We sell saws to steel stockholders and small job shops that cut bar to length all day with one operator.
We need a double column horizontal band saw to sell to them under our own name.

1. Volume is 400 a year. It is a middle-priced machine: cost matters, but so does a long life.
2. It cuts mild and tool steel bar up to 200 mm round or square, the largest size on our customers' stock lists. Up to 250 kg of bar may rest on the machine.
3. A 200 mm round of mild steel takes 15 minutes at most.
4. It uses the bimetal band that we already stock: 2,800 mm long, 27 mm wide, 0.9 mm thick. It needs two band speeds, one of 30 to 40 m/min and one of 45 to 65 m/min.
5. Bar is moved and gripped by power. Once started, the cut ends and the saw returns without the operator. The head must not fall if power or a supply line fails.
6. The machine stops by itself if the band breaks or jams. With everything shut nobody can reach the wheels, and opening a cover stops the band.
7. Repeat lengths from 10 to 200 mm are set without measuring each piece.
8. Floor space is at most 1,500 mm wide and 1,050 mm deep. Mass is at most 600 kg ready to run, for a small forklift.
9. The supply is 230 V, three-phase, 60 Hz, with at most 3 kW drawn.
10. Coolant and chips stay in the machine, coolant stays out of any oil, and one person clears the chips daily without tools.
11. We have a general machine works with sheet, welding, machining and paint shops. Foundries, forges, moulders, extruders, grinders, platers and the usual component dealers are within reach.

The designer's answer:

**What the cut asks for**

The bar sets the travel. The teeth must start above 200 mm and finish just below the table. I take a stroke of 220 mm: the teeth stand 216 mm above the table at the top and 4 mm below it at the bottom.

A 200 mm cut has 25 teeth in the steel at 8 mm pitch. At an assumed 40 N each, the feed force is 1,000 N. Fifteen minutes for 200 mm is a mean feed of 13 mm/min.

**Wheels that lean 45 degrees**

The stocked band settles the wheel centres. With 300 mm wheels, (2,800 - π x 300.9) / 2 gives 927 mm, so I use 928 mm.

- Wheels lying flat would need no twist in the band, but the return strand would sink at the cut's own height and run into the bar.
- Upright wheels lift it clear, but the band must then twist 90 degrees within 242 mm on the drive side.
- At 45 degrees the strands are 213 mm apart in height and the twist is halved. At 40 degrees they would be only 193 mm apart, less than the bar.

The beam between the wheels still clears a 200 mm bar by 5 mm at the end of the cut. The band loops round both columns, with its return strand in a trough behind the beam, so a new band drops in from above.

**The main column is the lift**

The bar passes between the columns, so a lift cylinder cannot stand midway. Placed 100 mm outside one, it would add about 180 N m to the moment that cocks the 181 kg head. Instead the 60 mm main column is a fixed, hollow piston rod, and a 65 mm barrel in the head slides on it. At 18 bar it lifts 3,318 mm² x 1.8 = 6.0 kN, over three times the head's weight. A 50 mm second column, 386 mm away, keeps the head from turning.

A flow valve meters the oil as the head sinks, and it regulates only from 4 bar. Weight alone gives 1,780 N / 3,318 mm² = 0.54 N/mm², or 5.4 bar, in air, but 2.4 bar against 1,000 N of feed force: too little. So the pump also presses on the ring under the piston, with 491 mm² x 2.0 = 980 N. That gives 8.3 bar in air and 5.3 bar under full feed, before losses. An estimated 4.4 bar is left after them at full feed, which is close to the valve's minimum and is to be tested.

A pilot-operated check valve holds the head when power fails. A burst valve in the column's foot shuts at 4.5 l/min. The feed valve passes 3 l/min at most, so normal sinking does not trip it.

**Gripping and moving the bar**

The teeth pull towards the fixed jaw, which is cast in one piece with the main column's socket. A 63 mm cylinder closes the other jaw with 3,117 mm² x 2.0 = 6.2 kN over 205 mm. Friction in the slide should leave 4.2 kN or more on a 200 mm round; this is an estimate to be tested. The band's 1,200 N acts 47 mm outside the jaws and needs only 0.84 kN to balance it. The saw cannot start until a pressure switch proves the grip.

A driven roller stands 0.5 mm above the table so that it carries the bar. Its gear motor gives 8 N m / 0.035 m = 229 N at the rim.

**Driving and tensioning the band**

A two-speed 0.85/1.5 kW motor drives through a 30:1 worm box. Belts would need two stages of 5.5:1, each with a pulley of about 345 mm against one of 63 mm. The wheel turns at 38 or 58 rpm and gets up to 8.2 N m x 30 x 0.73 = 180 N m, or 1,200 N at the band.

An M20 screw and two nested disc springs tension the two strands with 9 kN. Each carries 4,500 / (24 x 0.9) = 208 MPa below its gullets. The wheel overhangs its bearings, so the nearer one takes 9 x 73.5 / 52 = 12.7 kN. A 6310 lasts about 33,000 hours under that at 58 rpm.

Carbide pads and rollers turn the band upright at the bar. One guide slides on a dovetail rail, so it can be set close to small stock.

**Cast where it slides, welded where it spans**

At 400 a year a wooden pattern or a laser program pays.

- Bed, jaws, outfeed table and wheels are sand cast in grey iron. The bearing housing, tension slide and guide arms are ductile iron. These shapes need draft, even walls and 3 mm of stock on machined faces.
- Base and head are welded mainly from laser-cut S235. Their pads, pilots and column seats are cut after welding, when distortion is over. A cast base of twice the thickness would add about 120 kg and break the mass limit.
- The columns and the vise's rod are ground and hard chromed. Barrels are honed tube, and the lift's bushes are bronze.
- The wheel covers and most of the cabinet are DC01 sheet.

**Keeping oil, coolant and wiring apart**

A partition from floor to deck, open only above the tank for hoses and cables, parts the coolant sump from the oil tank. Coolant runs over the deck, off a drip strip and through a slotted chip tray, which lifts out by its handle. In the cabinet a welded bulkhead closes the feed valve and its hoses off from the switchgear.

**Stopping without an operator**

A sensor counts six holes in the idler's web, 228 or 348 a minute. Below 150 it stops both band and feed. At the bottom a switch stops the band and sends the head up, and an adjustable dog ends the rise. Each wheel cover has an interlock in a two-channel safety circuit.

**Bought in**

Motors, worm box, pumps, valves, bearings, seals, guide pads, switchgear and hoses are catalogue parts on standard faces: IEC 90 and 80 motor flanges, NG6 valves and 22 mm panel holes.

**Order of assembly**

1. Weld and paint the base, then fit the coolant pump and chip tray.
2. Build the bed with vise and columns, and bolt it down. Add outfeed table and roller, then the oil pump and valves.
3. Lower the bored head over the columns; screw in piston and cap from above.
4. Fit drive, tension slide and wheels, then guides, band and covers.
5. Hang the cabinet, lay hoses and cables, fill and bleed.

**Check against the brief**

- 400 a year: the processes suit it. Price: not costed; quotes must settle it. Long life: shown only for the 6310; band and worm wheel are still to be worked out.
- 200 mm bar: met, with 205 mm between the jaws and 216 mm under the teeth. Tool steel: its feed force and cutting time are to be tested. Bar under 3 x 8 = 24 mm needs a finer band to keep three teeth in the cut.
- 250 kg of bar: met in strength. With the whole bar at one end of the roller, its shaft sees at most 2,500 N x 29 mm / 785 mm³ = 92 MPa; turning C45 stands about 250 MPa, half that at a shoulder. A metre of 200 mm round, set for 200 mm, has its middle 24 mm behind the roller and needs a stand there. Whether 229 N moves every such bar is to be tested; with half of it on the table at a friction of 0.2 the drag is 250 N, so the table needs an idle roller.
- 15 minutes: to be tested. The feed valve covers 9 to 900 mm/min.
- Band and speeds: met, 2,801 mm round the wheels, 36 and 55 m/min.
- Powered grip, automatic return: met. Powered feed: open for the heaviest bars. Holding the head after a power failure: to be tested. Holding it after a hose failure: not met yet. If the hose behind the feed valve bursts, at most 3 l/min leaves, the burst valve stays open and the head sinks: the column's foot must get a pilot-operated check valve.
- Stop on band failure and on opening a cover: met by the circuit; stopping times are to be tested. Reach to the wheels: to be tested. About 10 mm is open at 80 mm from the idler; above 10 mm ISO 13857 asks for 100 mm, so the idler's case end must close the gap further. At the drive wheel, the room in which the cover's edge swings would leave 14 mm at 100 mm, where ISO 13857 asks for 120 mm. A web welded into the cover laps behind that room with a slit of 3 mm, and below the web 4 + 11 x 14 / 70 = 6 mm is left.
- Lengths of 10 to 200 mm: met, with a range of about 4 to 319 mm. The stop's pin swings on a 105 mm arm, whose rod lies 81 mm below the pin when that rests on the table. The pin then stands √(105² - 81²) = 67 mm to the rod's side, in line with the fixed jaw's face and 9 mm clear of the fixed guide. With the rod 14 mm higher it would pass by bars under about 20 mm. Rounds over about 50 mm leave that corner empty, so for them the arm is turned up further. With the pin on the table and a length under about 16 mm, the arm's clamping lever would meet the splash lip; for 10 mm the pin is pushed 6 mm further towards the band, which leaves 19 mm of it in its eye.
- Floor space: met, about 1,350 x 960 mm of 1,500 x 1,050. Mass: met, about 515 kg of 600 with oil and coolant.
- Supply: not shown. The rated 2.3 kW counts shaft power; at an assumed efficiency of 0.75 the saw and oil motors alone draw 2.05 / 0.75 = 2.7 kW of the 3 kW. The draw with every motor fully loaded must be worked out from the makers' data and tested.
- Coolant, chips and oil: met in the layout. Chips that collect inside the bed lie behind a cover held by two star knobs, which are undone by hand; bolts would need a spanner. Splash is to be tested.

The outfeed table ends 140 mm past the band, and the stop's pin is 191 mm long to reach back over it. If the table ended at 89 mm, pieces over 178 mm would need a stand, and without one 49 kg of 200 mm round could drop on the operator's feet.

Weak spots that stay open: pieces over 280 mm need a stand, which isn't in the model yet. Cold oil slows the head's fast descent, which must be timed. The brush must be slid up by hand as it wears. Band tension toes each wheel in by an estimated 0.13 degrees, which the jack screws trim out at the idler only; the drive wheel's housing needs shims.

design.py (build123d, millimetres) builds the pieces and their assembly, and ends with product, the parts list, where each made piece names the folder of its shop programs. Its other words: bodies: what moves as one, the first standing still; joins: how the copies of a body hold; joints: a tree, each at 0 in the pose drawn; after: joints that move first; stops: copies that meet at the end of a range; loops: pins that close a linkage; couples: gears, screws, belts and cables; followers: pushed along until they touch; order: each copy with the way it comes from, and how far; show: about six seconds of the product at work; carries: the load of its use; yearly: how many are made in a year; spec: the ratings, loads, sizes and flows of such a product; drives: what moves each axis; tools: tool points with their payload; unit: two parts of one bought reducer or screw; harnesses: wires and cables with their ends, holds and runs, cut to length; fills: oil, gas, sand, potting or vacuum in a vessel, not drawn. Part 1 of 9:

FILE: design.py
"""Double column horizontal band saw for 200 x 200 stock. The rear faces -y; the operator stands at +y."""
import math
from functools import cache

from build123d import *


# ---------------------------------------------------------------- threads, seals and castings
G1_8, G1_4, G3_8, G1_2, UNF3_4 = 9.73, 13.16, 16.66, 20.96, 19.05
PITCH = {4: 0.7, 5: 0.8, 6: 1, 8: 1.25, 10: 1.5, 12: 1.75, 16: 2, 20: 2.5, G1_8: 0.907, G1_4: 1.337, G3_8: 1.337, G1_2: 1.814, UNF3_4: 1.588}
FINE = 1.5
DRILL_POINT = 0.3  # diameters
CORD, RING_SEAT = 2, 1.5  # O-rings are squeezed by a quarter
DRAFT, POCKET_DRAFT, FILLET, STOCK, SPOT = 1, 1.5, 4, 3, 1.5  # stock on machined faces and under screw heads

# ---------------------------------------------------------------- base
BASE_W, BASE_D, WALL = 1100, 500, 5
FOOT, FOOT_WALL, FOOT_TOE, FOOT_HEEL, ANCHOR_OUT, ANCHOR_D = 60, 6, 50, 70, 30, 14
BOX_TUBE_R = 2  # inside corners
FLOOR_T, DECK_T = 4, 10
DECK_Z, RIM_Z = 425, 455
SIDE_X = BASE_W / 2
INNER_X, INNER_Y = SIDE_X - WALL, BASE_D - WALL
FLOOR_Z, UNDER_DECK = FOOT + FLOOR_T, DECK_Z - DECK_T
PARTITION_X, WEB_X, BAFFLE_Y, BAFFLE_END = -190, 350, 235, 450
WELL_Y, WELL_X, WELL_R = 312, -200, 6
TANK_Z, TANK_T = 181, 6  # top of the oil tank
DOME_X, DOME_Y, DOME_Z, FILLER_AT = 225, 175, 246, (260, 30)  # behind the level gauge the tank rises, and keeps 2.2 litres of air over the glass
SHELF_Z, COOLANT_PUMP_AT = 206, (-380, 170)
LEDGE_Z, LEDGE_W, TRAY_H, TRAY_PLAY, TRAY_LAP, TRAY_BAR_D, DRIP_T, DRIP_H = 300, 40, 70, 4, 9, 10, 3, 20
TRAY_W, TRAY_D = WELL_X + INNER_X - 2 * TRAY_PLAY, INNER_Y - WELL_Y - 2 * TRAY_PLAY
PANEL_Z, PANEL_H, PANEL_T, PANEL_EDGE, PANEL_LAP, PANEL_HOLE = 293.5, 223, 1.5, 10, 22, 5.5
SUMP_PANEL_X, SUMP_PANEL_W = -368, 302
PUMP_PANEL_X, PUMP_PANEL_W = 22, 376
FRONT_PANEL_X = 50  # a second pump panel opens on the oil strainer
LOUVRE_L, LOUVRE_W, LOUVRE_H, LOUVRE_PITCH = 102, 17, 9, 26
PLUG_XS, PLUG_Z = (-371, 37), 77
GAUGE_X, GAUGE_Z, GAUGE_PITCH = 251, 168, 80
OUTLET_Y, OUTLET_Z, OUTLET_D, OUTLET_SCREWS = 410, 395, 70, 90
HOSE_TUBE_AT, CABLE_TUBE_AT = (-286, 45), (489, 35)
LIFT_TUBE_AT, VISE_TUBE_AT = (505, 466), (355, 466)
SMALL_TUBES = (CABLE_TUBE_AT, LIFT_TUBE_AT, VISE_TUBE_AT)
HOSE_TUBE_D, HOSE_TUBE_H, CABLE_TUBE_D, CABLE_TUBE_H, TUBE_WALL = 57, 55, 42, 34, 2.5
LINER_WALL, LINER_PROUD = 1.5, 2
POST_X, POST_Y, POST_W, POST_D, POST_WALL, POST_TOP = 331, 33, 60, 40, 4, 720
PASSAGE_X, PASSAGE_Z, PASSAGE_D = 432, 374, 63  # from base to cabinet
BRIDGE_H = 10  # of the bridges for cable ties

# ---------------------------------------------------------------- vise and columns
TABLE_Z, BED_H, BED_W, BED_TOP, NOSE_H = 587, 150, 134, 20, 93
BED_X0, BED_X1, BED_NOSE = -197, 283, 311
SHELF_X1, SHELF_OUT = 112, 41
COLUMN_Y, MAIN_X, SECOND_X = 237, -146, 240
MAIN_D, SECOND_D = 60, 50
JAW_X, JAW_H, JAW_L, VISE_STROKE, SLOT_W = -85, 119, 73, 205, 44
SLOT_X0, SLOT_X1, LIP_HALF = JAW_X - 4, JAW_X + JAW_L + VISE_STROKE + 9, 36
SLIDER_NECK, SLIDER_LIP, SOCKET_BORE = SLOT_W - 0.1, BED_TOP + 0.08, MAIN_D - 0.04
NIPPLE_HOLE_D, ROD_HOLE_D, RAKE_HOLE = 50, 34, (-30, 30, -128, -100, 11)
HAND_HOLE = (-170, -100, -104, -30, 11)  # in the front wall, for a spanner on the lift hose
BED_BOLTS = [(x, y) for x in (-140, 245) for y in (-53, 53)]
TOOLING_HOLES = [(x, y) for x in (-110, 235) for y in (-25, 25)]  # they hold the bed on the mill
SOCKET_BOLTS = [(x, y) for x in (-23, 21) for y in (-54, 54)]
SOCKET_DOWELS, DOWEL_D, DOWEL_L, DOWEL_DEPTH = [(46, y) for y in (-54, 54)], 10, 24, 14  # they keep the fixed jaw square to the band
SOCKET_FLANGE, SOCKET_H, SOCKET_R = 20, 113, 48
STOP_BOLT_AT, STOP_THREAD, STRAP_X, STRAP_Z, STRAP_L = (28, -31), 22, -46, 32, 85
FOOT_PLATE_T, FOOT_PLATE_BOLTS = 14, [(x, y) for x in (-20, 52) for y in (-54, 54)]
FOOT_OUTLINE = [(-36, -BED_W / 2), (65, -BED_W / 2), (65, BED_W / 2), (-36, BED_W / 2)]
FOOT_SPIGOT = 40
JAW_BOLTS, JAW_SEAT = (37, 59), 14.5
GRIP_PITCH, GRIP_DEPTH = 15, 1
GRIP_ZS = range(GRIP_PITCH, JAW_H - GRIP_DEPTH, GRIP_PITCH)
JAW_GREASE_X, JAW_GREASE_Y, GREASE_GROOVE_YS, GREASE_GROOVE_W, GREASE_GROOVE_DEPTH = 38, 36, (28, 60), 10, 1
RAM_DROP, RAM_BORE, RAM_OD, RAM_ROD = 49, 63, 73, 30
RAM_BLOCK, RAM_END_T, RAM_RECESS, RAM_PISTON, TIE_PITCH = 88, 22, 3, 28, 64
SEAL_L, SEAL_SQUEEZE, GLAND_BUSH_L, WIPER_L, WIPER_WALL = 8, 0.7, 5, 5, 4
GLAND_D, GLAND_PILOT_D, GLAND_PILOT_L, RAM_PORT_Z, RAM_INLET = 40, 45, 16, 9.5, 26.5
ROD_THREAD, COLUMN_THREAD, COLUMN_STUD, COLUMN_TAIL, COLUMN_BORE, PISTON_LAND = 20, 30, 40, 35, 11, 8
COLUMN_PORT, BURST_VALVE_AT, BURST_VALVE_L, PRESSURE_SWITCH_L, PRESSURE_LEAD_AT = 22, 12, 8, 42, (-18, 0, 35)
RAM_BARREL = VISE_STROKE + RAM_PISTON + RAM_RECESS
RAM_Z = TABLE_Z - RAM_DROP
RAM_BARREL_X = BED_NOSE + RAM_END_T - RAM_RECESS
RAM_END_X = RAM_BARREL_X + RAM_BARREL + RAM_END_T - RAM_RECESS
RAM_ROD_L = BED_NOSE + RAM_END_T - JAW_X - JAW_L
CORE_COVER_SCREWS = [(y, -118) for y in (-54, 54)]  # star knobs, undone by hand
OUTFEED_X0, OUTFEED_X1, OUTFEED_Y0, OUTFEED_Y1 = -110, 121, 357, 491  # 140 past the band, so that 200 long pieces lie safely
OUTFEED_BOLTS, OUTFEED_BOLT_Y, WEAR_PLATE_SCREWS = (-125, 136), 398.5, (-52, 62)  # bolted behind its middle, the table resists tipping outwards
STOP_ROD_X, STOP_ROD_Z, STOP_COLLAR, STOP_ARM_T, STOP_TRAVEL = -17, 512, 30, 25, 150  # so low that the pin comes down on the table in line with the fixed jaw's face
STOP_ROD_D, STOP_ROD_THREAD, STOP_EYE = 25, 32, 38
STOP_STUD, STOP_STUD_L, STOP_COLLAR_D, STOP_BOSS = 20, 29, 35, 20
STOP_REACH, STOP_PIN_EYE, STOP_PIN_D, STOP_PIN_L, STOP_PIN_OUT = 105, 24, 12, 191, 126
STOP_ROD_L, STOP_PIN_BORE = STOP_COLLAR + STOP_ARM_T + STOP_TRAVEL, STOP_PIN_D + 0.05
STOP_SLIT, STOP_CLAMPS = 3, ((0, STOP_EYE, 24, 10), (-STOP_REACH, STOP_PIN_EYE, 16, 8))  # each eye is slit: its place and width, its screw's place and size
ROLLER_Y, ROLLER_D, ROLLER_L, ROLLER_X, ROLLER_SHAFT_D = 75, 70, 204, 34, 20
ROLLER_PROUD, SHIM_T = 0.5, 1.5  # shims set the roller above the table, so that it carries the bar
ROLLER_Z = TABLE_Z + ROLLER_PROUD - ROLLER_D / 2
PILLOW_H, PILLOW_BOLTS, PILLOW_XS, ROLLER_POST_W, ROLLER_POST_L = 33.3, 95, (-97, 165), 40, 128
HOOD_X0, HOOD_X1, HOOD_W, HOOD_Z0, HOOD_Z1, HOOD_SCREW_Z = -222, -122, 126, 464, 607, 474
HOOD_SCREW_XS = (HOOD_X0 + 8, HOOD_X1 - 8)
FEED_MOTOR_PITCH, FEED_PLATE_T, FEED_SHAFT_D, DRIVE_PIN_D, DRIVE_PIN_AT = 66, 5, 10, 4, 9
FEED_MOTOR_X, FEED_SOCKET, ROLLER_LAND, TORQUE_ARM, TORQUE_BUSH_D, TORQUE_PIN_L = -133, 30, 25, 97, 16, 20

# ---------------------------------------------------------------- head
LIFT_DOWN, LIFT_UP = 128, 92
LEAN = 45
HEAD_X, HEAD_Y, HEAD_Z = 32, 215, 807
# The head's own frame: origin on the back plate's rear face midway between the wheels, y down the slope, z along the wheel axes.
HEAD = Pos(HEAD_X, HEAD_Y, HEAD_Z) * Rot(-LEAN, 0, 0)
PLATE_T, PLATE_HALF, PLATE_TOP, PLATE_BOTTOM = 12, 634, -300, 183
THROAT_HALF, THROAT_V, THROAT_R, SHOULDER_V, CHEEK_V = 129, -177, 3, -124, 42
RIB_X, RIB_T, GUSSET_T = 264, 12, 8
RIB_OUT = RIB_X + RIB_T
WHEEL_D, WHEEL_X = 300, 464
BAND_W, BAND_T, BAND_N, TOOTH_PITCH, TOOTH_H = 27, 0.9, 42, 8, 3
BAND_Y = HEAD_Y + (WHEEL_D + BAND_T) / 2 * math.cos(math.radians(LEAN)) + BAND_N * math.sin(math.radians(LEAN))
TEETH_Z, UPRIGHT_X0, UPRIGHT_X1 = 711, -190, 228
BEAM_Z, BEAM_T, BEAM_Y0, BEAM_Y1 = 1046, 8, 152, 303
BEAM_LOW, KNEE_XS, TROUGH_Z, TROUGH_T = 920, (150, 184), 927, 3  # the beam clears 200 stock at the end of the cut
BEAM_X0, BEAM_X1 = HEAD_X - RIB_OUT, HEAD_X + RIB_OUT
UNDER_BEAM = BEAM_Z - BEAM_T
SEAT_Z, SEAT_T, SEAT_Y, SEAT_X1 = 864, 12, 175, -90
# To sink the head, the pump's 20 bar act on the ring under the piston and add 980 N to its weight: the feed valve has 7.4 bar in air, and 4.4 at 1000 N of feed force.
LOWERING_Z, LOWERING_ANGLE, LOWERING_REACH, LOWERING_DROP = 894, 238, 45, 52
BARREL_OD, BARREL_BORE, BARREL_Z0, BARREL_Z1 = 76, 65, 882, 1225
BARREL_BODY, BARREL_SPIGOT = 80, 26  # inside the beam
BARREL_L, BARREL_SHOULDER, BARREL_HOLE, BODY_HOLE = BARREL_Z1 - BARREL_Z0, BEAM_Z - BARREL_Z0, BARREL_OD + 0.1, BARREL_BODY + 0.1
LIFT_BUSH_L, LIFT_BUSH_FLANGE, LIFT_LINER_L, BUSH_PORT_D, LIFT_PISTON_L = 20, 12, 60, 5, 32
COLUMN_SEAL_D, COLUMN_SEAL_L, COLUMN_SEAL_Z, LINER_BORE, LINER_GROOVE = 68, 6, -9, MAIN_D + 0.12, (8, 31.2)  # pressed in, the liner closes by 0.06
LIFT_PISTON_Z = BARREL_Z0 + LIFT_BUSH_L + LIFT_LINER_L + LIFT_UP
CAP_D, CAP_H, CAP_THREAD, CAP_PITCH, CAP_BOSS = 108, 30, 22, 2, 41
BLEED_D, BLEED_THREAD, BLEED_CORE, BLEED_BALL, BLEED_BALL_Z = 3, 12.5, 14.5, 5, 27.36  # the bleed screw presses a ball onto its hole
COLLAR_D, COLLAR_H, COLLAR_PCD, COLLAR_SCREW_Y, COLLAR_SEAT, COLLAR_SLIT, COLLAR_NOTCH = 122, 24, 98, -49, 13, 4, 17
SLEEVE_Z, SLEEVE_D, SLEEVE_BORE, SLEEVE_BUSH_ZS, SLEEVE_SEAT_Z = 800, 90, 55, (805, 940), 900
SLEEVE_STEP, GREASER_Z = 42, 868
SLING_AT, FENCE_V, FENCE_T, FENCE_H = (190, 1003), -165, 3, 53
TOP_FLANGE_T, TOP_FLANGE_H = 6, 40
SECOND_TOP, TUBE_TOP, TUBE_END_T, COLUMN_TUBE_WALL = 1080, 1221, 3, 3
VENT_D, VENT_AT = 4, (0, BARREL_OD / 2, 150)  # for the air that the column drives out of its tube
TRIP_X, TRIP_Y, TRIP_Z, TRIP_L, TRIP_IN, TRIP_THREAD, DOG_Z = 274, 17.5, 982, 390, 8, 22, 657
TRIP_BLOCK_W, TRIP_BLOCK_H, TRIP_BLOCK_Y, TRIP_BEVEL = 35, 20, -12, 6
UPPER_SWITCH_X, UPPER_SWITCH_Z, LOWER_SWITCH_Z, SWITCH_AXIS, SWITCH_HOLES = 316, 702, 694, 12.5, 20
STRIKER_Z, STRIKER_TAB_Z, STRIKER_TAB_T = 850, 866, 4
STRIKER_Y = POST_Y + POST_D + SWITCH_AXIS
COVER_IN, COVER_OUT, COVER_TOP, COVER_BOTTOM, COVER_H, COVER_T = 280, 641, -304, 224, 108, 2
SKIRT_VS, SKIRT_N = (35, 48, 104), 18  # shuts the gap between cover switch, cheek and band guard
COVER_LIP_N, GUARD_WAY, GUARD_PEAK = 97, (186, 49), (140, 95)  # the inner wall is cut away over the cheek, and round the band guard
CASE_FLOOR_VS, BRUSH_BAY_X = (168, 218), 334
CASE_END_X, CASE_END_H, CASE_END_VS, CASE_END_TOE = COVER_IN + COVER_T + 3, COVER_H - 6, (96, 190), (140, 4)  # walls that keep fingers from the wheels
BRUSH_BAY_VS, BRUSH_BAY_TURN, BAND_SLOT, SLOT_UNDER = (103, 56), 30, 7, 11  # under the teeth the slot lets the band drop out of the guides
HINGE_V, HINGE_N, HINGE_XS = -300, -6, (360, 559)
CATCH_X, CATCH_HALF, CATCH_V, CATCH_N, CATCH_D, HOOK_L, HOOK_T = 627, 15, 146, -10, 8, 45, 3
STAY_X, STAY_FOOT, STAY_EYE, STAY_LUG_T, STAY_RISE = 622, (-241, 28), (-77, 90), 6, 5  # a gas spring holds each cover open
INTERLOCK_V, INTERLOCK_N, INTERLOCK_W, INTERLOCK_TAIL, CHEEK_HOLE_AT = -4, 79.5, 31, 85, (182, 945)
INTERLOCK_X, TONGUE_V, TONGUE_SCREWS = RIB_OUT + INTERLOCK_W / 2, 9, (11, 23)

# ---------------------------------------------------------------- band drive and tension
WORM_OFFSET, WORM_N, WORM_RATIO, MOTOR_FACE = 75, -111, 30, 112
BOX_FACE, BOX_PCD, BOX_SPIGOT, FLANGE_PCD = 57, 115, 95, 165
HOUSING_D, HOUSING_FLANGE_D, HOUSING_PCD, HOUSING_RIM, HOUSING_SEAT = 94, 200, 160, 13, 7  # the waist leaves 22 across for a ring spanner on the worm box's bolts
BOX_FLANGE_D, BOX_FLANGE_T, HOUSING_REAR, HOUSING_FRONT, CIRCLIP_D, CIRCLIP_SLOT = 136, 10, WORM_N + BOX_FACE, 34, 83.5, 2.65
# The band's 9 kN puts 12.7 kN on the 6310 (33,000 h); the 6307 locates the shaft. The wheel's key bears at 63 MPa.
DRIVE_BEARING, DRIVE_BEARING_N, WHEEL_BEARING, WHEEL_BEARING_N, HOUSING_PILOT = (35, 80, 21), -42, (50, 110, 27), 7, 130
SHAFT_CLIP_D, SHAFT_CLIP_SLOT, SEAT_END = 33, 1.6, DRIVE_BEARING_N - 6
DRIVE_HUB_N, DRIVE_HUB_L, DRIVE_HUB_D, DRIVE_BORE, HUB_KEYWAY = 36, 54, 82, 45, (14, 26.3)
DRIVE_KEYS = ((8, 50, 10, WORM_N), (14, 50, 17, DRIVE_HUB_N + 26))  # width, length, floor and place; DIN 6885
RIM_N0, RIM_N1, WEB_N0, WEB_N1, WHEEL_FLANGE = 33.5, 61.5, 41, 53, 5
END_WASHER_T, LOCK_WASHER_T, END_PIN_D, END_PIN_X = 5, 2.2, 3, -9.3
IDLER_BEARING_NS = (22, 69)  # backs of the two cones
IDLER_HUB_NS, CUP_SEAT, CUP_DEPTH, IDLER_SEAL_D, IDLER_STUB, IDLER_STUB_D = (14, 76), 61.97, 17.25, 40, 50, 32
SLIDE_N0, SLIDE_N1, WAY_N, STRIP_N, SCREW_N, BOSS_N = -8, -24, -38, -50, -63, -88
WAY_HALF, STRIP_SCREW_V, STRIP_SCREW_XS = 42, 51, (-27, 23, 73)
WAY_X0, WAY_X1, SLIDE_HALF, SLIDER_X0, SLIDER_X1, SLIDER_HALF, SLIDER_BOSS_D = -51, 98, 60, -30, 88, 32, 60
JACKS, JACK_L, JACK_THREAD = [(-67, 0), (126, -84), (126, 84)], 45.5, 34
BRIDGE_X0, BRIDGE_X1, SLACKEN = 132, 149, 20
THRUST_L, TENSION_L, TENSION_PLAIN, TENSION_PITCH, SPANNER_AF = 18, 128, 28, PITCH[20], 22
THRUST_BEARING_H, THRUST_WASHER_T = 10, 3
DISC_T, DISC_CONE = 2.25, 0.45  # two nested springs, pressed half flat, give the band 9 kN
MONITOR_AT, MONITOR_D, MONITOR_L, MONITOR_GAP, MONITOR_NUT = (24, 85), 18, 68, 6, (24, 4)  # it faces the holes in the idler's web

# ---------------------------------------------------------------- guides
GUIDE_Z, GUIDE_L, GUIDE_HALF, GUIDE_H, GUIDE_EDGE = 718, 61, 25, 45, 2
FIXED_GUIDE_X, SLIDING_GUIDE_X, GUIDE_IN, GUIDE_OUT = -99, 73, 100, 65
RAIL_Z, RAIL_X0, RAIL_X1, RAIL_H, RAIL_W, RAIL_T = 990, -205, 258, 64, 60, 20
RAIL_SCREW_XS = (-170, -70, 30, 130, 230)
RAIL_PAD_W, RAIL_PAD_T = 50, 3  # faced in the set-up that bores the columns' seats
RAIL_Y = BEAM_Y1 + RAIL_PAD_T
ARM_X0, ARM_FRONT, ARM_PARTING, ARM_FOOT, CLAW_DEPTH, CLAW_HALF, CLAW_PLAY = -5, 15, 5, 12, 15, 48, 0.05
CLAW_X1 = 105  # a long claw slides without cocking, and spreads the clamp screw's wedging to 85 MPa
ARM_POCKET, HOSE_STUD_AT, HOSE_STUD_OUT, ARM_DIMPLES, DIMPLE_D, DIMPLE_DEPTH = 9, (36, 118), 20, [(46, 53), (46, 73)], 4, 8
RAIL_STOP_XS = (SLIDING_GUIDE_X + ARM_X0 - GUIDE_IN - 4.6, SLIDING_GUIDE_X + CLAW_X1 + GUIDE_OUT + 4.6)
ARM_SCREWS = [(17, 16), (52, 16)]
PAD_X, PAD_Z, PAD_T, PAD_GAP, PAD_SCREW_SEAT = 30.5, 9, 8, 0.025, 6.5
PAD_BACK, PAD_ROOM, PAD_SLOT_H = BAND_T / 2 + PAD_GAP + PAD_T, 0.5, 21
TWIST_X, TWIST_Y, TWIST_LUG_X, TWIST_LUG_ZS = 75, 11 + BAND_T / 2, 87, (28, 38)
BACKUP_X, BACKUP_Z, BACKUP_PIN_HOLE = 42, TEETH_Z + BAND_W + 11 - GUIDE_Z, 7.98
BACKUP_W, BACKUP_SPACER = 7, (8.1, 12, 1)  # a spacer at each side of the inner ring keeps the outer ring 1 from the pocket's walls
NOZZLE_X, NOZZLE_Y, NOZZLE_H, NOZZLE_BOLT, NOZZLE_FACE = -6, -37, 72, (-18, 64), -10
NOZZLE_THREAD, NOZZLE_BORE, JET_D, JET_Z = 10, 6, 4, 13
GUARD_T, GUARD_TOP, GUARD_REAR, GUARD_LIP, GUARD_PLAY, GUARD_SCREWS = 2, 54, -17, 12, 3, [(8, 28), (27, 28)]
APRON_XS, APRON_VS, APRON_GAP, APRON_SCREWS = (200, 310, 364), (98, 122), 3, [(296, 110), (322, 110)]
BRUSH_X, BRUSH_D, BRUSH_BOLT, BRUSH_BRACKET_T = -257, 75, (-291, 94), 3
BRUSH_BITE, BRUSH_SLOT = 2.5, (-2, 10)  # the bristles reach into the gullets; the bracket slides up the plate as they wear
BRUSH_TAP_AT = (-311, 82)
BRUSH_STUD, BRUSH_PIPE_D, BRUSH_PIPE_RISE, BRUSH_PIPE_REACH = 5.8, 6, 26, 62  # tap and pipe screw into the plate from either side
LAMP_AT, LAMP_SCREWS = (75, 223), 46

# ---------------------------------------------------------------- power pack
PUMP_X, PUMP_Y, PUMP_Z, BELL_L = 142, 330, 275, 85
PUMP_BOLTS = [(x, y) for x in (26.2, -45.7) for y in (-26.2, 26.2)]
BRACKET_BOLTS = [(x, y) for x in (22, 56) for y in (-52, 52)]
BELL_D, BELL_BORE, BELL_SEAT, BELL_FOOT, B14_PCD, B14_SPIGOT, PUMP_SPIGOT = 120, 56, 10, 12, 100, 80, 25.4
PUMP_OUTLET, PUMP_INLET = (-10.5, -28, 45), (-10.5, 28, 45)
TANK_COVER_AT, TANK_COVER_W, TANK_COVER_D, TANK_COVER_T, CLEAN_OUT = (20, 110), 300, 170, 8, (250, 140)
TANK_COVER_SCREWS = [(x, y) for x in (-138, 138) for y in (-73, 73)]
GASKET_T, GASKET_FITTED = 2, 1.7
SUCTION_AT, SUCTION_HOLE, SUCTION_SCREWS, SUCTION_UP, SUCTION_DOWN = (150, 452), 50, [(-36, 0), (36, 0)], 28, 56
SUCTION_HOSE_D, SUCTION_BEND, HOSE_GRIP = 23, 60, 15
MANIFOLD_W, MANIFOLD_D, MANIFOLD_H, VALVE_YS, SANDWICH_H = 100, 150, 50, (-26, 26), 40
MANIFOLD_BOLTS = [(-41, -63), (-41, 63), (41, 63)]
NG6_BOLTS = [(-20.25, 15.5), (20.25, 16.25), (20.25, -16.25), (-20.25, -15.5)]
NG6_PORTS = {"P": (1.25, -10.4), "A": (-7.55, 0), "T": (1.25, 10.4), "B": (9.95, 0)}
GALLERY_X, GALLERY_Z, GALLERY_DS, OILWAY_D, A_LEVEL, B_LEVEL = -17.5, 22, (8, 7), 6, 15, 37
CAVITY_THREAD, CAVITY_SIDE, CAVITY_DEPTH, CAVITY_NOSE = 15, 16.5, 29, 12.7  # size 8 cartridge
MOUTH_D, MOUTH_DEPTH, MOUTH_ANGLE, MOUTH_RING = 20.6, 2.5, 15, (16.4, 2.2)  # the O-ring's seat of a 3/4-16 port to ISO 11926
CHECK_X, LIFT_PORT_Y, GAUGE_PORT_Y = 15, CAVITY_SIDE - MANIFOLD_D / 2, -62
PORTS = {"lift": (LIFT_PORT_Y, A_LEVEL), "to valve": (LIFT_PORT_Y, B_LEVEL), "from valve": (VALVE_YS[0], A_LEVEL),
         "clamp": (VALVE_YS[1], A_LEVEL), "release": (VALVE_YS[1], B_LEVEL)}
RETURN_AT, RETURN_POCKET, RETURN_SEAT = (-6.5, 10.5), 62, 70

# ---------------------------------------------------------------- cabinet
CAB_X0, CAB_X1, CAB_D, CAB_TOP, CAB_T, CONSOLE_SLOPE = 247, 687, 190, 700, 2, 15
CAB_X, CAB_W, CAB_Y1 = (CAB_X0 + CAB_X1) / 2, CAB_X1 - CAB_X0, BASE_D + CAB_D
CAB_FLOOR_Z, CAB_SHELF_Z, CAB_SILL_Z, CAB_RETURN = 64, 520, 78, 22
CAB_BOLTS = [(x, z) for x in (262, 525) for z in (215, 320)]
HOSE_HOLE_AT = (442, 565)
BAY_X, BAY_Y, BAY_RIB = 472, 594, (-3, -8, 14)  # a bulkhead shuts the hoses' hole and the feed valve out of the electrical enclosure
LEAD_GLAND_D, LEAD_GLAND_AT = 12, (548, 535)
PASSAGE_WALL, PASSAGE_L, PASSAGE_SEAL_T = 3.5, 26, 12
PASSAGE_HOLES = {"power": (-11, -6, 21), "valves": (14, -7, 12.5), "control": (5, 15, 11)}  # place and size for each loom
SHELF_HOLE_AT, GROMMET_HOLE, SHELF_COLLAR_H, SHELF_DRAIN_X = (602, 540), 38, 15, 300
SIDE_Y, ISOLATOR_Z, SPEED_SWITCH_Z, GLAND_Y, GLAND_Z = 560, 368, 566, 530, 93
DOOR_Z0, DOOR_Z1, DOOR_W, DOOR_D, DOOR_HINGE_ZS = 66, 528, 416, 14, (140, 450)
LOCK_X, LOCK_Z = CAB_X0 + 45, 300
GEAR_PLATE_Y, GEAR_PLATE_T, GEAR_PLATE_SCREWS = 514.5, 4, [(x, z) for x in (284, 635) for z in (100, 490)]
GEAR_Y = GEAR_PLATE_Y + GEAR_PLATE_T
DIN_ATS, DIN_LS, DIN_END, CLAMP_LEVEL = [(422, 138), (436.5, 267), (341, 420)], (260, 295, 130), 8, 24
TERMINAL_X, TERMINAL_Z, TERMINAL_RAIL_L, TERMINAL_PITCH, TERMINAL_H = 555, 424.5, 169, 4, 46
DUCT_L, DUCT_W, DUCT_H, DUCT_X, DUCT_ZS = 310, 25, 40, 607, (207.5, 326.5)
EARTH_BAR_AT, EARTH_BAR_SCREWS = (592, 150), 56
BUTTON_XS, OFF_BUTTONS, BUTTON_ROW, CONSOLE_LOOM_Y = (-100, -55, -10, 35, 80, 125), (2, 4), 55, 22
STOP_BUTTON_AT, FEED_VALVE_AT, SELECTOR_ATS = (180, BUTTON_ROW), (-155, -35), [(35, -10), (80, -10), (125, -10)]
FEED_PORTS = [(22.5, y, -45) for y in (-11, 11)]
CONSOLE_OPENING, CONSOLE_SEAL_T, CONSOLE_SEAL_FITTED = (404, 160), 3, 2
CONSOLE_SCREWS = [(i * x, j * y) for x, y in ((210, 70), (70, 87)) for i in (-1, 1) for j in (-1, 1)] + [BAY_RIB[:2]]

X, Y, Z = Vector(1, 0, 0), Vector(0, 1, 0), Vector(0, 0, 1)
CUT = Mode.SUBTRACT
ON_BASE = (Align.CENTER, Align.CENTER, Align.MIN)


def head_point(x, v, n):
    return (HEAD * Pos(x, v, n)).position


DOWN_SLOPE, WHEEL_AXIS = head_point(0, 1, 0) - head_point(0, 0, 0), head_point(0, 0, 1) - head_point(0, 0, 0)


def on_slope(v, n):
    """The y and z of a point of the leaning plate."""
    return tuple(head_point(0, v, n))[1:]


def in_head(y, z):
    """The v and n of a point of the machine."""
    return tuple((HEAD.inverse() * Pos(0, y, z)).position)[1:]


# ================================================================ features
def facing(at, way, x=None):
    """A place whose z axis points along way."""
    way = Vector(way).normalized()
    across = Y if abs(way.X) > 0.9 else X
    return Location(Plane(Vector(at), x_dir=x or across - way * way.dot(across), z_dir=way))


def circle_of(d, count, start=45):
    return [(d / 2 * math.cos(a), d / 2 * math.sin(a)) for a in (math.radians(start + 360 * k / count) for k in range(count))]


def corners(w, h, x=0, y=0):
    return [(x + i * w / 2, y + j * h / 2) for i in (-1, 1) for j in (-1, 1)]


def block(x0, x1, y0, y1, z0, z1, mode=Mode.ADD):
    with Locations(((x0 + x1) / 2, (y0 + y1) / 2, (z0 + z1) / 2)):
        Box(abs(x1 - x0), abs(y1 - y0), abs(z1 - z0), mode=mode)


def bosses(d, places, way, length, mode=Mode.ADD):
    with Locations(*[facing(p, way) for p in places]):
        Cylinder(d / 2, length, align=ON_BASE, mode=mode)


def holes(d, places, way, depth):
    bosses(d, places, way, depth, CUT)


def outline(points, plane=Plane.XY):
    """A closed sketch through (u, v) or (u, v, corner radius)."""
    with BuildSketch(plane) as sketch:
        Polygon(*[p[:2] for p in points], align=None)
        for u, v, radius in (p for p in points if len(p) == 3 and p[2]):
            fillet(sketch.vertices().sort_by_distance((u, v, 0))[0], radius)
    return sketch.sketch


def rect(u0, u1, v0, v1, radius=0):
    return [(u0, v0, radius), (u1, v0, radius), (u1, v1, radius), (u0, v1, radius)]


def centred(w, h, radius=0, u=0, v=0):
    return rect(u - w / 2, u + w / 2, v - h / 2, v + h / 2, radius)


def prism(points, axis, start, end, mode=Mode.ADD):
    """An outline in (y, z), (x, z) or (x, y), extruded along "x", "y" or "z"."""
    plane, way = {"x": (Plane.YZ.offset(start), X), "y": (Plane.XZ.offset(-start), Y), "z": (Plane.XY.offset(start), Z)}[axis]
    extrude(outline(points, plane), end - start, dir=way, mode=mode)


def turned(points, mode=Mode.ADD, at=Location()):
    """An outline in (radius, z), revolved about z."""
    plane = Plane(at)
    revolve(outline(points, Plane(plane.origin, x_dir=plane.x_dir, z_dir=-plane.y_dir)), Axis(plane.origin, plane.z_dir), mode=mode)


def drilled(d, places, way, depth):
    """Blind holes that end in the drill's point."""
    with BuildPart() as drill:
        turned([(0, 0), (d / 2, 0), (d / 2, depth), (0, depth + DRILL_POINT * d)])
    add([facing(place, way) * drill.part for place in places], mode=CUT)


def tap_drill(d, pitch=None):
    return round(d - (pitch or PITCH[d]) + 0.001, 1)


def tapped(d, places, way, depth, pitch=None):
    """Blind threads, drilled three pitches deeper."""
    holes(d, places, way, depth)
    drilled(tap_drill(d, pitch), places, way, depth + round(3 * (pitch or PITCH[d]), 1))


def stud(d, pitch, shoulder, tip):
    """Outline of a threaded end from its shoulder: relief, thread and chamfer."""
    way, root = math.copysign(1, tip - shoulder), d / 2 - 0.8 * pitch
    return [(root, shoulder), (root, shoulder + way * 2 * pitch), (d / 2, shoulder + way * 2 * pitch), (d / 2, tip - way * 0.8 * pitch), (root, tip)]


def tapered(points, plane, length, draft=DRAFT, mode=Mode.ADD):
    """An anticlockwise outline that narrows along the plane's normal, as a pattern does from its parting."""
    with BuildPart() as part:
        extrude(outline(points), length, taper=draft)
    add(plane.location * part.part, mode=mode)


def hexagon(flats, z0, z1, mode=Mode.ADD, at=Location()):
    with BuildSketch(Plane(at).offset(z0)) as sketch:
        RegularPolygon(flats / 2, 6, major_radius=False)
    extrude(sketch.sketch, z1 - z0, mode=mode)


def channel(u0, u1, web, tips, t, radius=None):
    """Section of a U bent from sheet: the web's outside at v = web, the legs' ends at v = tips."""
    r, inner = radius or t, web + math.copysign(t, tips - web)
    return [(u0, tips), (u0, web, r + t), (u1, web, r + t), (u1, tips), (u1 - t, tips), (u1 - t, inner, r), (u0 + t, inner, r), (u0 + t, tips)]


def keyseat(width, length, floor, z):
    """A round-ended keyway on the +x side of a shaft along z."""
    with BuildSketch(Plane.YZ.offset(floor)) as sketch:
        with Locations((0, z)):
            SlotOverall(length, width, rotation=90)
    extrude(sketch.sketch, width, mode=CUT)


@cache
def ring(bore, outside, length):
    with BuildPart() as part:
        Cylinder(outside / 2, length, align=ON_BASE)
        if bore:
            Cylinder(bore / 2, length, align=ON_BASE, mode=CUT)
    return part.part


def mirrored(shape):
    with BuildPart() as part:
        add(shape.mirror(Plane.YZ))
    return part.part


# ================================================================ standard parts
CAP_HEADS = {4: (7, 3), 5: (8.5, 4), 6: (10, 5), 8: (13, 6), 10: (16, 8), 12: (18, 10)}  # head, key
HEXAGONS = {6: (10, 4, 5.2), 8: (13, 5.3, 6.8), 10: (16, 6.4, 8.4), 12: (18, 7.5, 10.8), 16: (24, 10, 14.8), 20: (30, 12.5, 18)}  # flats, head, nut
PAN_HEADS = {4: (8, 3.1), 5: (9.5, 3.7), 6: (12, 4.6)}
SHOULDER_SCREWS = {8: (6, 11, 13, 5.5), 10: (8, 13, 16, 7)}  # thread and its length, head and its height
WELD_NUTS = {6: (8, 0.75, 11, 5), 8: (10.5, 0.9, 14, 6.5), 10: (12.5, 1.15, 17, 8)}  # DIN 929: the plate's hole, the pilot's height, flats, height
NIPPLE_L, LIP_SEAL_L = 22, 7
WASHERS = {6: (6.4, 12, 1.6), 8: (8.4, 16, 1.6), 12: (13, 24, 2.5)}


def chamfered_hexagon(flats, z0, z1):
    """The first feature of a nut or bolt."""
    edge = min(flats * 0.06, (z1 - z0) / 3)
    hexagon(flats, z0, z1)
    turned([(0, z0), (flats * 0.49, z0), (flats * 0.59, z0 + edge), (flats * 0.59, z1 - edge), (flats * 0.49, z1), (0, z1)], Mode.INTERSECT)


@cache
def make_cap_screw(d, length):
    head, key = CAP_HEADS[d]
    with BuildPart() as part:
        turned([(0, -length), (d / 2 - 0.5, -length), (d / 2, 0.5 - length), (d / 2, 0), (head / 2, 0), (head / 2, 0.9 * d), (head / 2 - 0.1 * d, d), (0, d)])
        hexagon(key, 0.45 * d, d, CUT)
    return part.part


@cache
def make_hex_screw(d, length):
    flats, head, _ = HEXAGONS[d]
    with BuildPart() as part:
        chamfered_hexagon(flats, 0, head)
        turned([(0, -length), (d / 2 - 0.6, -length), (d / 2, 0.6 - length), (d / 2, 0), (0, 0)])
    return part.part


@cache
def make_pan_screw(d, length):
    head, high = PAN_HEADS[d]
    with BuildPart() as part:
        turned([(0, -length), (d / 2, -length), (d / 2, 0), (head / 2, 0), (head / 2, high, 0.55 * high), (0, high)])
        block(-d / 2, d / 2, -0.5, 0.5, high / 2, high, CUT)
        block(-0.5, 0.5, -d / 2, d / 2, high / 2, high, CUT)
    return part.part


@cache
def make_set_screw(d, length):
    with BuildPart() as part:
        bosses(d, [(0, 0, 0)], -Z, length)
        hexagon(d / 2, -d / 2, 0, CUT)
    return part.part


@cache
def make_nut(d, thin=False):
    flats, _, high = HEXAGONS[d]
    with BuildPart() as part:
        chamfered_hexagon(flats, 0, d / 2 if thin else high)
        holes(d, [(0, 0, 0)], Z, high)
    return part.part


@cache
def make_lock_nut():  # M6, with a nylon ring
    with BuildPart() as part:
        add(make_nut(6))
        turned([(3, 5), (4.7, 5), (4.7, 6.2), (4, 7), (3, 7)])
    return part.part


@cache
def make_weld_nut(d):  # its pilot centres it in the plate's hole
    hole, pilot, flats, high = WELD_NUTS[d]
    with BuildPart() as part:
        chamfered_hexagon(flats, 0, high)
        bosses(hole - 0.1, [(0, 0, 0)], -Z, pilot)
        holes(d, [(0, 0, -pilot)], Z, pilot + high)
    return part.part


@cache
def make_o_ring(bore, cord=CORD):
    with BuildPart() as part:
        Torus((bore + cord) / 2, cord / 2)
    return part.part


def make_washer(d):
    return ring(*WASHERS[d])


def make_wiper(rod):
    return ring(rod, rod + 2 * WIPER_WALL + 0.1, WIPER_L)


@cache
def make_key(width, length, floor, z, high):  # as it lies in its keyseat
    with BuildPart() as part:
        with BuildSketch(Plane.YZ.offset(floor)), Locations((0, z)):
            SlotOverall(length, width, rotation=90)
        extrude(amount=high)
    return part.part


def make_inner_ring(bore, outside, width):
    return ring(bore, bore + 0.32 * (outside - bore), width)


def make_outer_ring(bore, outside, width):
    return ring(bore + 0.32 * (outside - bore) + 0.1, outside, width)


@cache
def make_taper_cone():  # 30206, its back on z = 0
    with BuildPart() as part:
        turned([(15, 0), (20.5, 0), (20.5, 2), (28.45, 2), (28.45, 3.25), (25.26, 16), (15, 16)])
    return part.part


@cache
def make_taper_cup():
    with BuildPart() as part:
        turned([(28.5, 3.25), (31, 3.25), (31, 17.25), (25, 17.25)])
    return part.part


def make_circlip():
    r = CIRCLIP_D / 2
    with BuildPart() as part:
        with BuildSketch():
            Circle(r)
            with Locations((0, -1.4)):
                Circle(r - 5.6, mode=CUT)
            with Locations((0, -r)):
                Rectangle(22, 18)
            Circle(r, mode=Mode.INTERSECT)
            with Locations((0, -r)):
                Rectangle(10, 20, mode=CUT)
        extrude(amount=2.5)
        holes(3, [(s * 8, 6.3 - r, 0) for s in (-1, 1)], Z, 2.5)
    return part.part


def make_shaft_circlip():
    r = SHAFT_CLIP_D / 2
    with BuildPart() as part:
        with BuildSketch():
            with Locations((0, 0.8)):
                Circle(r + 3.1)
            with Locations((0, -r - 1)):
                RectangleRounded(14, 8, 2)
                Rectangle(2, 10, mode=CUT)
            Circle(r, mode=CUT)
        extrude(amount=1.5)
        holes(2.5, [(s * 4, -r - 2.5, 0) for s in (-1, 1)], Z, 1.5)
    return part.part


@cache
def make_lip_seal(shaft, bore):  # its air side on z = 0; the lip lies on the shaft
    r, seat = shaft / 2, bore / 2
    with BuildPart() as part:
        turned([(r + 1.5, 0), (seat, 0), (seat, 6.3), (seat - 0.8, LIP_SEAL_L), (seat - 3, LIP_SEAL_L), (seat - 3, 2), (r + 2.2, 2), (r + 2.6, 6.5), (r + 1.4, 6.5), (r - 0.2, 5), (r + 1.2, 2)])
    return part.part


def make_thrust_race():  # the housing washer of a 51104, with its ring of balls
    with BuildPart() as part:
        turned([(10.5, 0), (17.5, 0), (17.5, THRUST_WASHER_T), (16.5, THRUST_WASHER_T), (16.5, THRUST_BEARING_H - THRUST_WASHER_T), (11, THRUST_BEARING_H - THRUST_WASHER_T),
                (11, THRUST_WASHER_T), (10.5, THRUST_WASHER_T)])
    return part.part


@cache
def make_disc_spring():  # as it stands under the band's tension
    with BuildPart() as part:
        turned([(20, 0), (20, DISC_T), (10.2, DISC_T + DISC_CONE), (10.2, DISC_CONE)])
    return part.part


@cache
def make_star_knob():  # M6 x 16 stud towards -z
    with BuildPart() as part:
        turned([(0, -16), (3, -16), (3, 0), (6, 0), (7, 10), (14, 10), (14, 19, 2), (0, 19)])
        holes(8, [(x, y, 9) for x, y in circle_of(29, 6)], Z, 11)
    return part.part


@cache
def make_elbow():  # G1/4 stud towards -z, hose tail towards +x
    with BuildPart() as part:
        chamfered_hexagon(17, 0, 5)
        bosses(G1_4, [(0, 0, 0)], -Z, 10)
        block(-7.5, 7.5, -7.5, 7.5, 5, 21)
        bosses(13, [(0, 0, 13)], X, 22)
        holes(6, [(0, 0, -10)], Z, 25)
        holes(5, [(0, 0, 13)], X, 22)
    return part.part


@cache
def make_nipple(size=G1_4, flats=17, tail=11, bore=5.5):  # its thread towards -z
    with BuildPart() as part:
        chamfered_hexagon(flats, 0, 6)
        turned([(0, -9), (size / 2, -9), (size / 2, 6), (tail / 2, 6), (tail / 2, NIPPLE_L), (0, NIPPLE_L)])
        holes(bore, [(0, 0, -9)], Z, NIPPLE_L + 9)
    return part.part


def make_lowering_elbow():  # G1/8 stud towards -z, hose tail towards +x
    with BuildPart() as part:
        chamfered_hexagon(12, 0, 6)
        turned([(0, -5), (G1_8 / 2, -5), (G1_8 / 2, 6), (5, 6), (5, LOWERING_REACH + 6, 2), (0, LOWERING_REACH + 6)])
        turned([(0, 0), (4.5, 0), (4.5, 26), (3.5, 26), (3.5, LOWERING_DROP), (0, LOWERING_DROP)], at=facing((0, 0, LOWERING_REACH), X))
        holes(4, [(0, 0, -5)], Z, LOWERING_REACH + 8)
        holes(3.5, [(0, 0, LOWERING_REACH)], X, LOWERING_DROP)
    return part.part


@cache
def make_grease_nipple():  # M8 x 1
    with BuildPart() as part:
        chamfered_hexagon(11, 0, 5)
        turned([(0, -6), (4, -6), (4, 5), (3, 5), (2.2, 7), (3.25, 9), (2, 11.5), (0, 11.5)])
    return part.part


@cache
def make_hinge_pin_half():  # weld-on bullet hinge along x, its weld foot towards +z
    with BuildPart() as part:
        turned([(0, -38), (6, -38, 3), (6, 0), (3.5, 0), (3.5, 20), (0, 20)], at=facing((0, 0, 0), X))
        block(-34, -3, 0.5, 5, 3, 6)
    return part.part


@cache
def make_hinge_socket_half():  # its weld foot meets the cover's edge
    with BuildPart() as part:
        turned([(3.55, 0.1), (5.2, 0.1), (6, 1), (6, 38, 3), (0, 38), (0, 21), (3.55, 21)], at=facing((0, 0, 0), X))
        block(3, 34, -4, -2, 3.5, 7)
    return part.part


# ================================================================ base: plates are drawn from the base's datum
def panel_screws(x, width, z=PANEL_Z):
    return corners(width - 2 * PANEL_EDGE, PANEL_H - 2 * PANEL_EDGE, x, z)


PANELS = [(SUMP_PANEL_X, SUMP_PANEL_W), (PUMP_PANEL_X, PUMP_PANEL_W)]
OUTFEED_Y = (OUTFEED_Y0 + OUTFEED_Y1) / 2


@cache
def make_foot():  # forks or slings pass under the floor between the feet
    with BuildPart() as part:
        prism(rect(-FOOT / 2, FOOT / 2, 0, FOOT, FOOT_WALL + BOX_TUBE_R), "y", -FOOT_TOE, FOOT_HEEL)
        prism(rect(FOOT_WALL - FOOT / 2, FOOT / 2 - FOOT_WALL, FOOT_WALL, FOOT - FOOT_WALL, BOX_TUBE_R), "y", -FOOT_TOE, FOOT_HEEL, CUT)
        prism([(-FOOT_TOE, 0), (0, FOOT), (-FOOT_TOE, FOOT)], "x", -FOOT, FOOT, CUT)  # the mitre bares the anchor hole
        holes(ANCHOR_D, [(0, -ANCHOR_OUT, 0)], Z, FOOT_WALL)
    return part.part


def make_base_floor():
    with BuildPart() as part:
        block(-INNER_X, INNER_X, WALL, INNER_Y, 0, FLOOR_T)
    return part.part


def panel_opening(x, width):
    prism(centred(width - 2 * PANEL_LAP, PANEL_H - 2 * PANEL_LAP, 5, x, PANEL_Z), "y", 0, WALL, CUT)
    holes(5, [(u, 0, z) for u, z in panel_screws(x, width)], Y, WALL)

def make_rear_wall():
    with BuildPart() as part:
        block(-SIDE_X, SIDE_X, 0, WALL, FOOT, RIM_Z)
        for panel in PANELS:
            panel_opening(*panel)
        holes(10, [(x, 0, PLUG_Z) for x in PLUG_XS], Y, WALL)  # M10 x 1
        holes(WELD_NUTS[10][0], [(GAUGE_X, 0, GAUGE_Z + s * GAUGE_PITCH / 2) for s in (-1, 1)], Y, WALL)
    return part.part


def make_drain_boss():  # tapped M10 x 1 with the wall
    return ring(10, 20, WALL)


def make_front_wall():
    with BuildPart() as part:
        prism([(-INNER_X, FOOT), (INNER_X, FOOT), (INNER_X, RIM_Z), (CAB_X0, RIM_Z), (CAB_X0, DECK_Z), (-INNER_X, DECK_Z)], "y", 0, WALL)
        panel_opening(FRONT_PANEL_X, PUMP_PANEL_W)
        holes(WELD_NUTS[8][0], [(x, 0, z) for x, z in CAB_BOLTS], Y, WALL)
        holes(PASSAGE_D + 0.5, [(PASSAGE_X, 0, PASSAGE_Z)], Y, WALL)
    return part.part


def make_left_wall():
    with BuildPart() as part:
        prism([(WALL, FOOT), (BASE_D, FOOT), (BASE_D, DECK_Z), (BASE_D + RIM_Z - DECK_Z, RIM_Z), (460, RIM_Z), (460, RIM_Z - 14, 4),
               (WELL_Y - 6, RIM_Z - 14, 4), (WELL_Y - 6, RIM_Z), (WALL, RIM_Z)], "x", 0, WALL)
        holes(OUTLET_D, [(0, OUTLET_Y, OUTLET_Z)], X, WALL)  # for a chip screw
        holes(5, [(0, OUTLET_Y + s * OUTLET_SCREWS / 2, OUTLET_Z) for s in (-1, 1)], X, WALL)
    return part.part


def make_right_wall():
    with BuildPart() as part:
        block(0, WALL, WALL, BASE_D, FOOT, RIM_Z)
    return part.part


def make_outlet_blank():
    with BuildPart() as part:
        prism(rect(-55, 55, -42, 42, 6), "z", 0, PANEL_T)
        holes(PANEL_HOLE, [(s * OUTLET_SCREWS / 2, 0, 0) for s in (-1, 1)], Z, PANEL_T)
    return part.part


def make_splash_lip():  # leans out at 45 degrees from the front wall's top edge
    with BuildPart() as part:
        block(-INNER_X, CAB_X0 - 1, 0, 50, 0, 3)
    return part.part


def make_partition():  # between coolant sump and oil tank
    with BuildPart() as part:
        block(0, WALL, WALL, INNER_Y, FLOOR_Z, UNDER_DECK)
        prism(rect(30, 290, 250, 395, 20), "x", 0, WALL, CUT)  # for hoses and cables
    return part.part


def make_deck_web():  # carries the deck beside the second column
    with BuildPart() as part:
        block(0, WALL, 180, 290, TANK_Z, UNDER_DECK)
    return part.part


def make_tank_baffle():  # returning oil settles on its way round the free end; the notches pass air and drain
    x0, top, notch = PARTITION_X + WALL, TANK_Z - TANK_T, 15
    with BuildPart() as part:
        prism([(x0 + notch, FLOOR_Z), (BAFFLE_END, FLOOR_Z), (BAFFLE_END, top), (x0 + notch, top), (x0, top - notch), (x0, FLOOR_Z + notch)], "y", 0, FLOOR_T)
    return part.part


def make_tank_top():
    x, y = TANK_COVER_AT
    with BuildPart() as part:
        block(PARTITION_X + WALL, INNER_X, WALL, INNER_Y, 0, TANK_T)
        prism(rect(DOME_X + TANK_T, BASE_W, -DOME_Y, DOME_Y - TANK_T, 3), "z", 0, TANK_T, CUT)
        prism(centred(*CLEAN_OUT, 12, x, y), "z", 0, TANK_T, CUT)
        holes(SUCTION_HOLE, [(*SUCTION_AT, 0)], Z, TANK_T)
        holes(6, [Vector(SUCTION_AT) + at for at in SUCTION_SCREWS], Z, TANK_T)
        holes(6, [(x + u, y + v, 0) for u, v in TANK_COVER_SCREWS], Z, TANK_T)
        holes(6, [(PUMP_X + u, PUMP_Y + v, 0) for u, v in BRACKET_BOLTS], Z, TANK_T)
    return part.part


def make_tank_dome():  # its roof carries the filler and breather
    t = TANK_T
    with BuildPart() as part:
        prism([(DOME_X, TANK_Z), (DOME_X + t, TANK_Z), (DOME_X + t, DOME_Z - t, t), (INNER_X, DOME_Z - t), (INNER_X, DOME_Z), (DOME_X, DOME_Z, 2 * t)], "y", WALL, DOME_Y - t)
        holes(G1_2, [(*FILLER_AT, DOME_Z)], -Z, t)
    return part.part


def make_dome_front():
    with BuildPart() as part:
        prism([(DOME_X, TANK_Z), (INNER_X, TANK_Z), (INNER_X, DOME_Z), (DOME_X, DOME_Z, 2 * TANK_T)], "y", -TANK_T, 0)
    return part.part


def make_pump_shelf():  # the coolant pump slides into its slot from the chip well
    x, y = COOLANT_PUMP_AT
    with BuildPart() as part:
        block(-INNER_X, PARTITION_X, y - 80, y + 60, 0, TANK_T)
        prism(rect(x - 28, x + 28, y - 28, y + 100, 27), "z", 0, TANK_T, CUT)
        holes(6, [(x + u, y + v, 0) for u, v in circle_of(115, 4)], Z, TANK_T)
    return part.part


@cache
def make_tray_ledge():  # the tray is pushed back against its upturned end
    stop, front = WELL_Y - TRAY_LAP - 2, INNER_Y - 5
    with BuildPart() as part:
        prism([(front, 0), (stop, 0, WALL), (stop, 30), (stop - WALL, 30), (stop - WALL, -WALL, 2 * WALL), (front, -WALL)], "x", 0, LEDGE_W)
    return part.part


def make_chip_tray():  # a slotted pan that lies under both edges of the deck; drawn to the well's outer corner, it lifts out
    half_w, half_d, t = TRAY_W / 2, TRAY_D / 2, PANEL_T
    with BuildPart() as part:
        prism(channel(-half_d, half_d, 0, TRAY_H, t), "x", 2 * t - half_w, half_w - 2 * t)
        prism(channel(-half_w, half_w, 0, TRAY_H, t), "y", 2 * t - half_d, half_d - 2 * t)
        with BuildSketch():
            with GridLocations(24, 50, 12, 3):
                SlotOverall(36, 2, rotation=90)
        extrude(amount=t, mode=CUT)
    return part.part


def make_tray_handle():  # a bar across the tray's middle
    return ring(0, TRAY_BAR_D, TRAY_D - 2 * PANEL_T)


def make_drip_strip():  # hangs under the well's edges and drops the returning coolant into the tray
    t = DRIP_T
    with BuildPart() as part:
        prism([(-INNER_X, WELL_Y), (WELL_X, WELL_Y, WELL_R), (WELL_X, INNER_Y), (WELL_X + t, INNER_Y), (WELL_X + t, WELL_Y - t, WELL_R + t), (-INNER_X, WELL_Y - t)], "z", -DRIP_H, 0)
    return part.part


def make_deck():
    with BuildPart() as part:
        prism([(-INNER_X, WALL), (INNER_X, WALL), (INNER_X, INNER_Y), (WELL_X, INNER_Y), (WELL_X, WELL_Y, WELL_R), (-INNER_X, WELL_Y)], "z", 0, DECK_T)
        holes(HOSE_TUBE_D - 2 * TUBE_WALL, [(*HOSE_TUBE_AT, 0)], Z, DECK_T)
        holes(CABLE_TUBE_D - 2 * TUBE_WALL, [(*at, 0) for at in SMALL_TUBES], Z, DECK_T)
        holes(13.5, [(x, COLUMN_Y + y, 0) for x, y in BED_BOLTS], Z, DECK_T)
        holes(10, [(x, OUTFEED_BOLT_Y, 0) for x in OUTFEED_BOLTS], Z, DECK_T)
    return part.part


def bed_pad(x0, x1):
    high = TABLE_Z - BED_H - DECK_Z
    with BuildPart() as part:
        block(x0, x1, -BED_W / 2, BED_W / 2, 0, high)
        holes(13.5, [(x, y, 0) for x, y in BED_BOLTS if x0 < x < x1], Z, high)
    return part.part


def make_left_pad():
    return bed_pad(BED_X0, -80)


def make_right_pad():
    return bed_pad(200, BED_X1)


def make_hose_tube():
    return ring(HOSE_TUBE_D - 2 * TUBE_WALL, HOSE_TUBE_D, HOSE_TUBE_H)


def make_cable_tube():
    return ring(CABLE_TUBE_D - 2 * TUBE_WALL, CABLE_TUBE_D, CABLE_TUBE_H)


def tube_liner(tube_d, tube_h):  # keeps hoses and cables off the steel's edges
    outside = tube_d - 2 * TUBE_WALL - 0.2
    return ring(outside - 2 * LINER_WALL, outside, LINER_PROUD + DECK_T + tube_h)
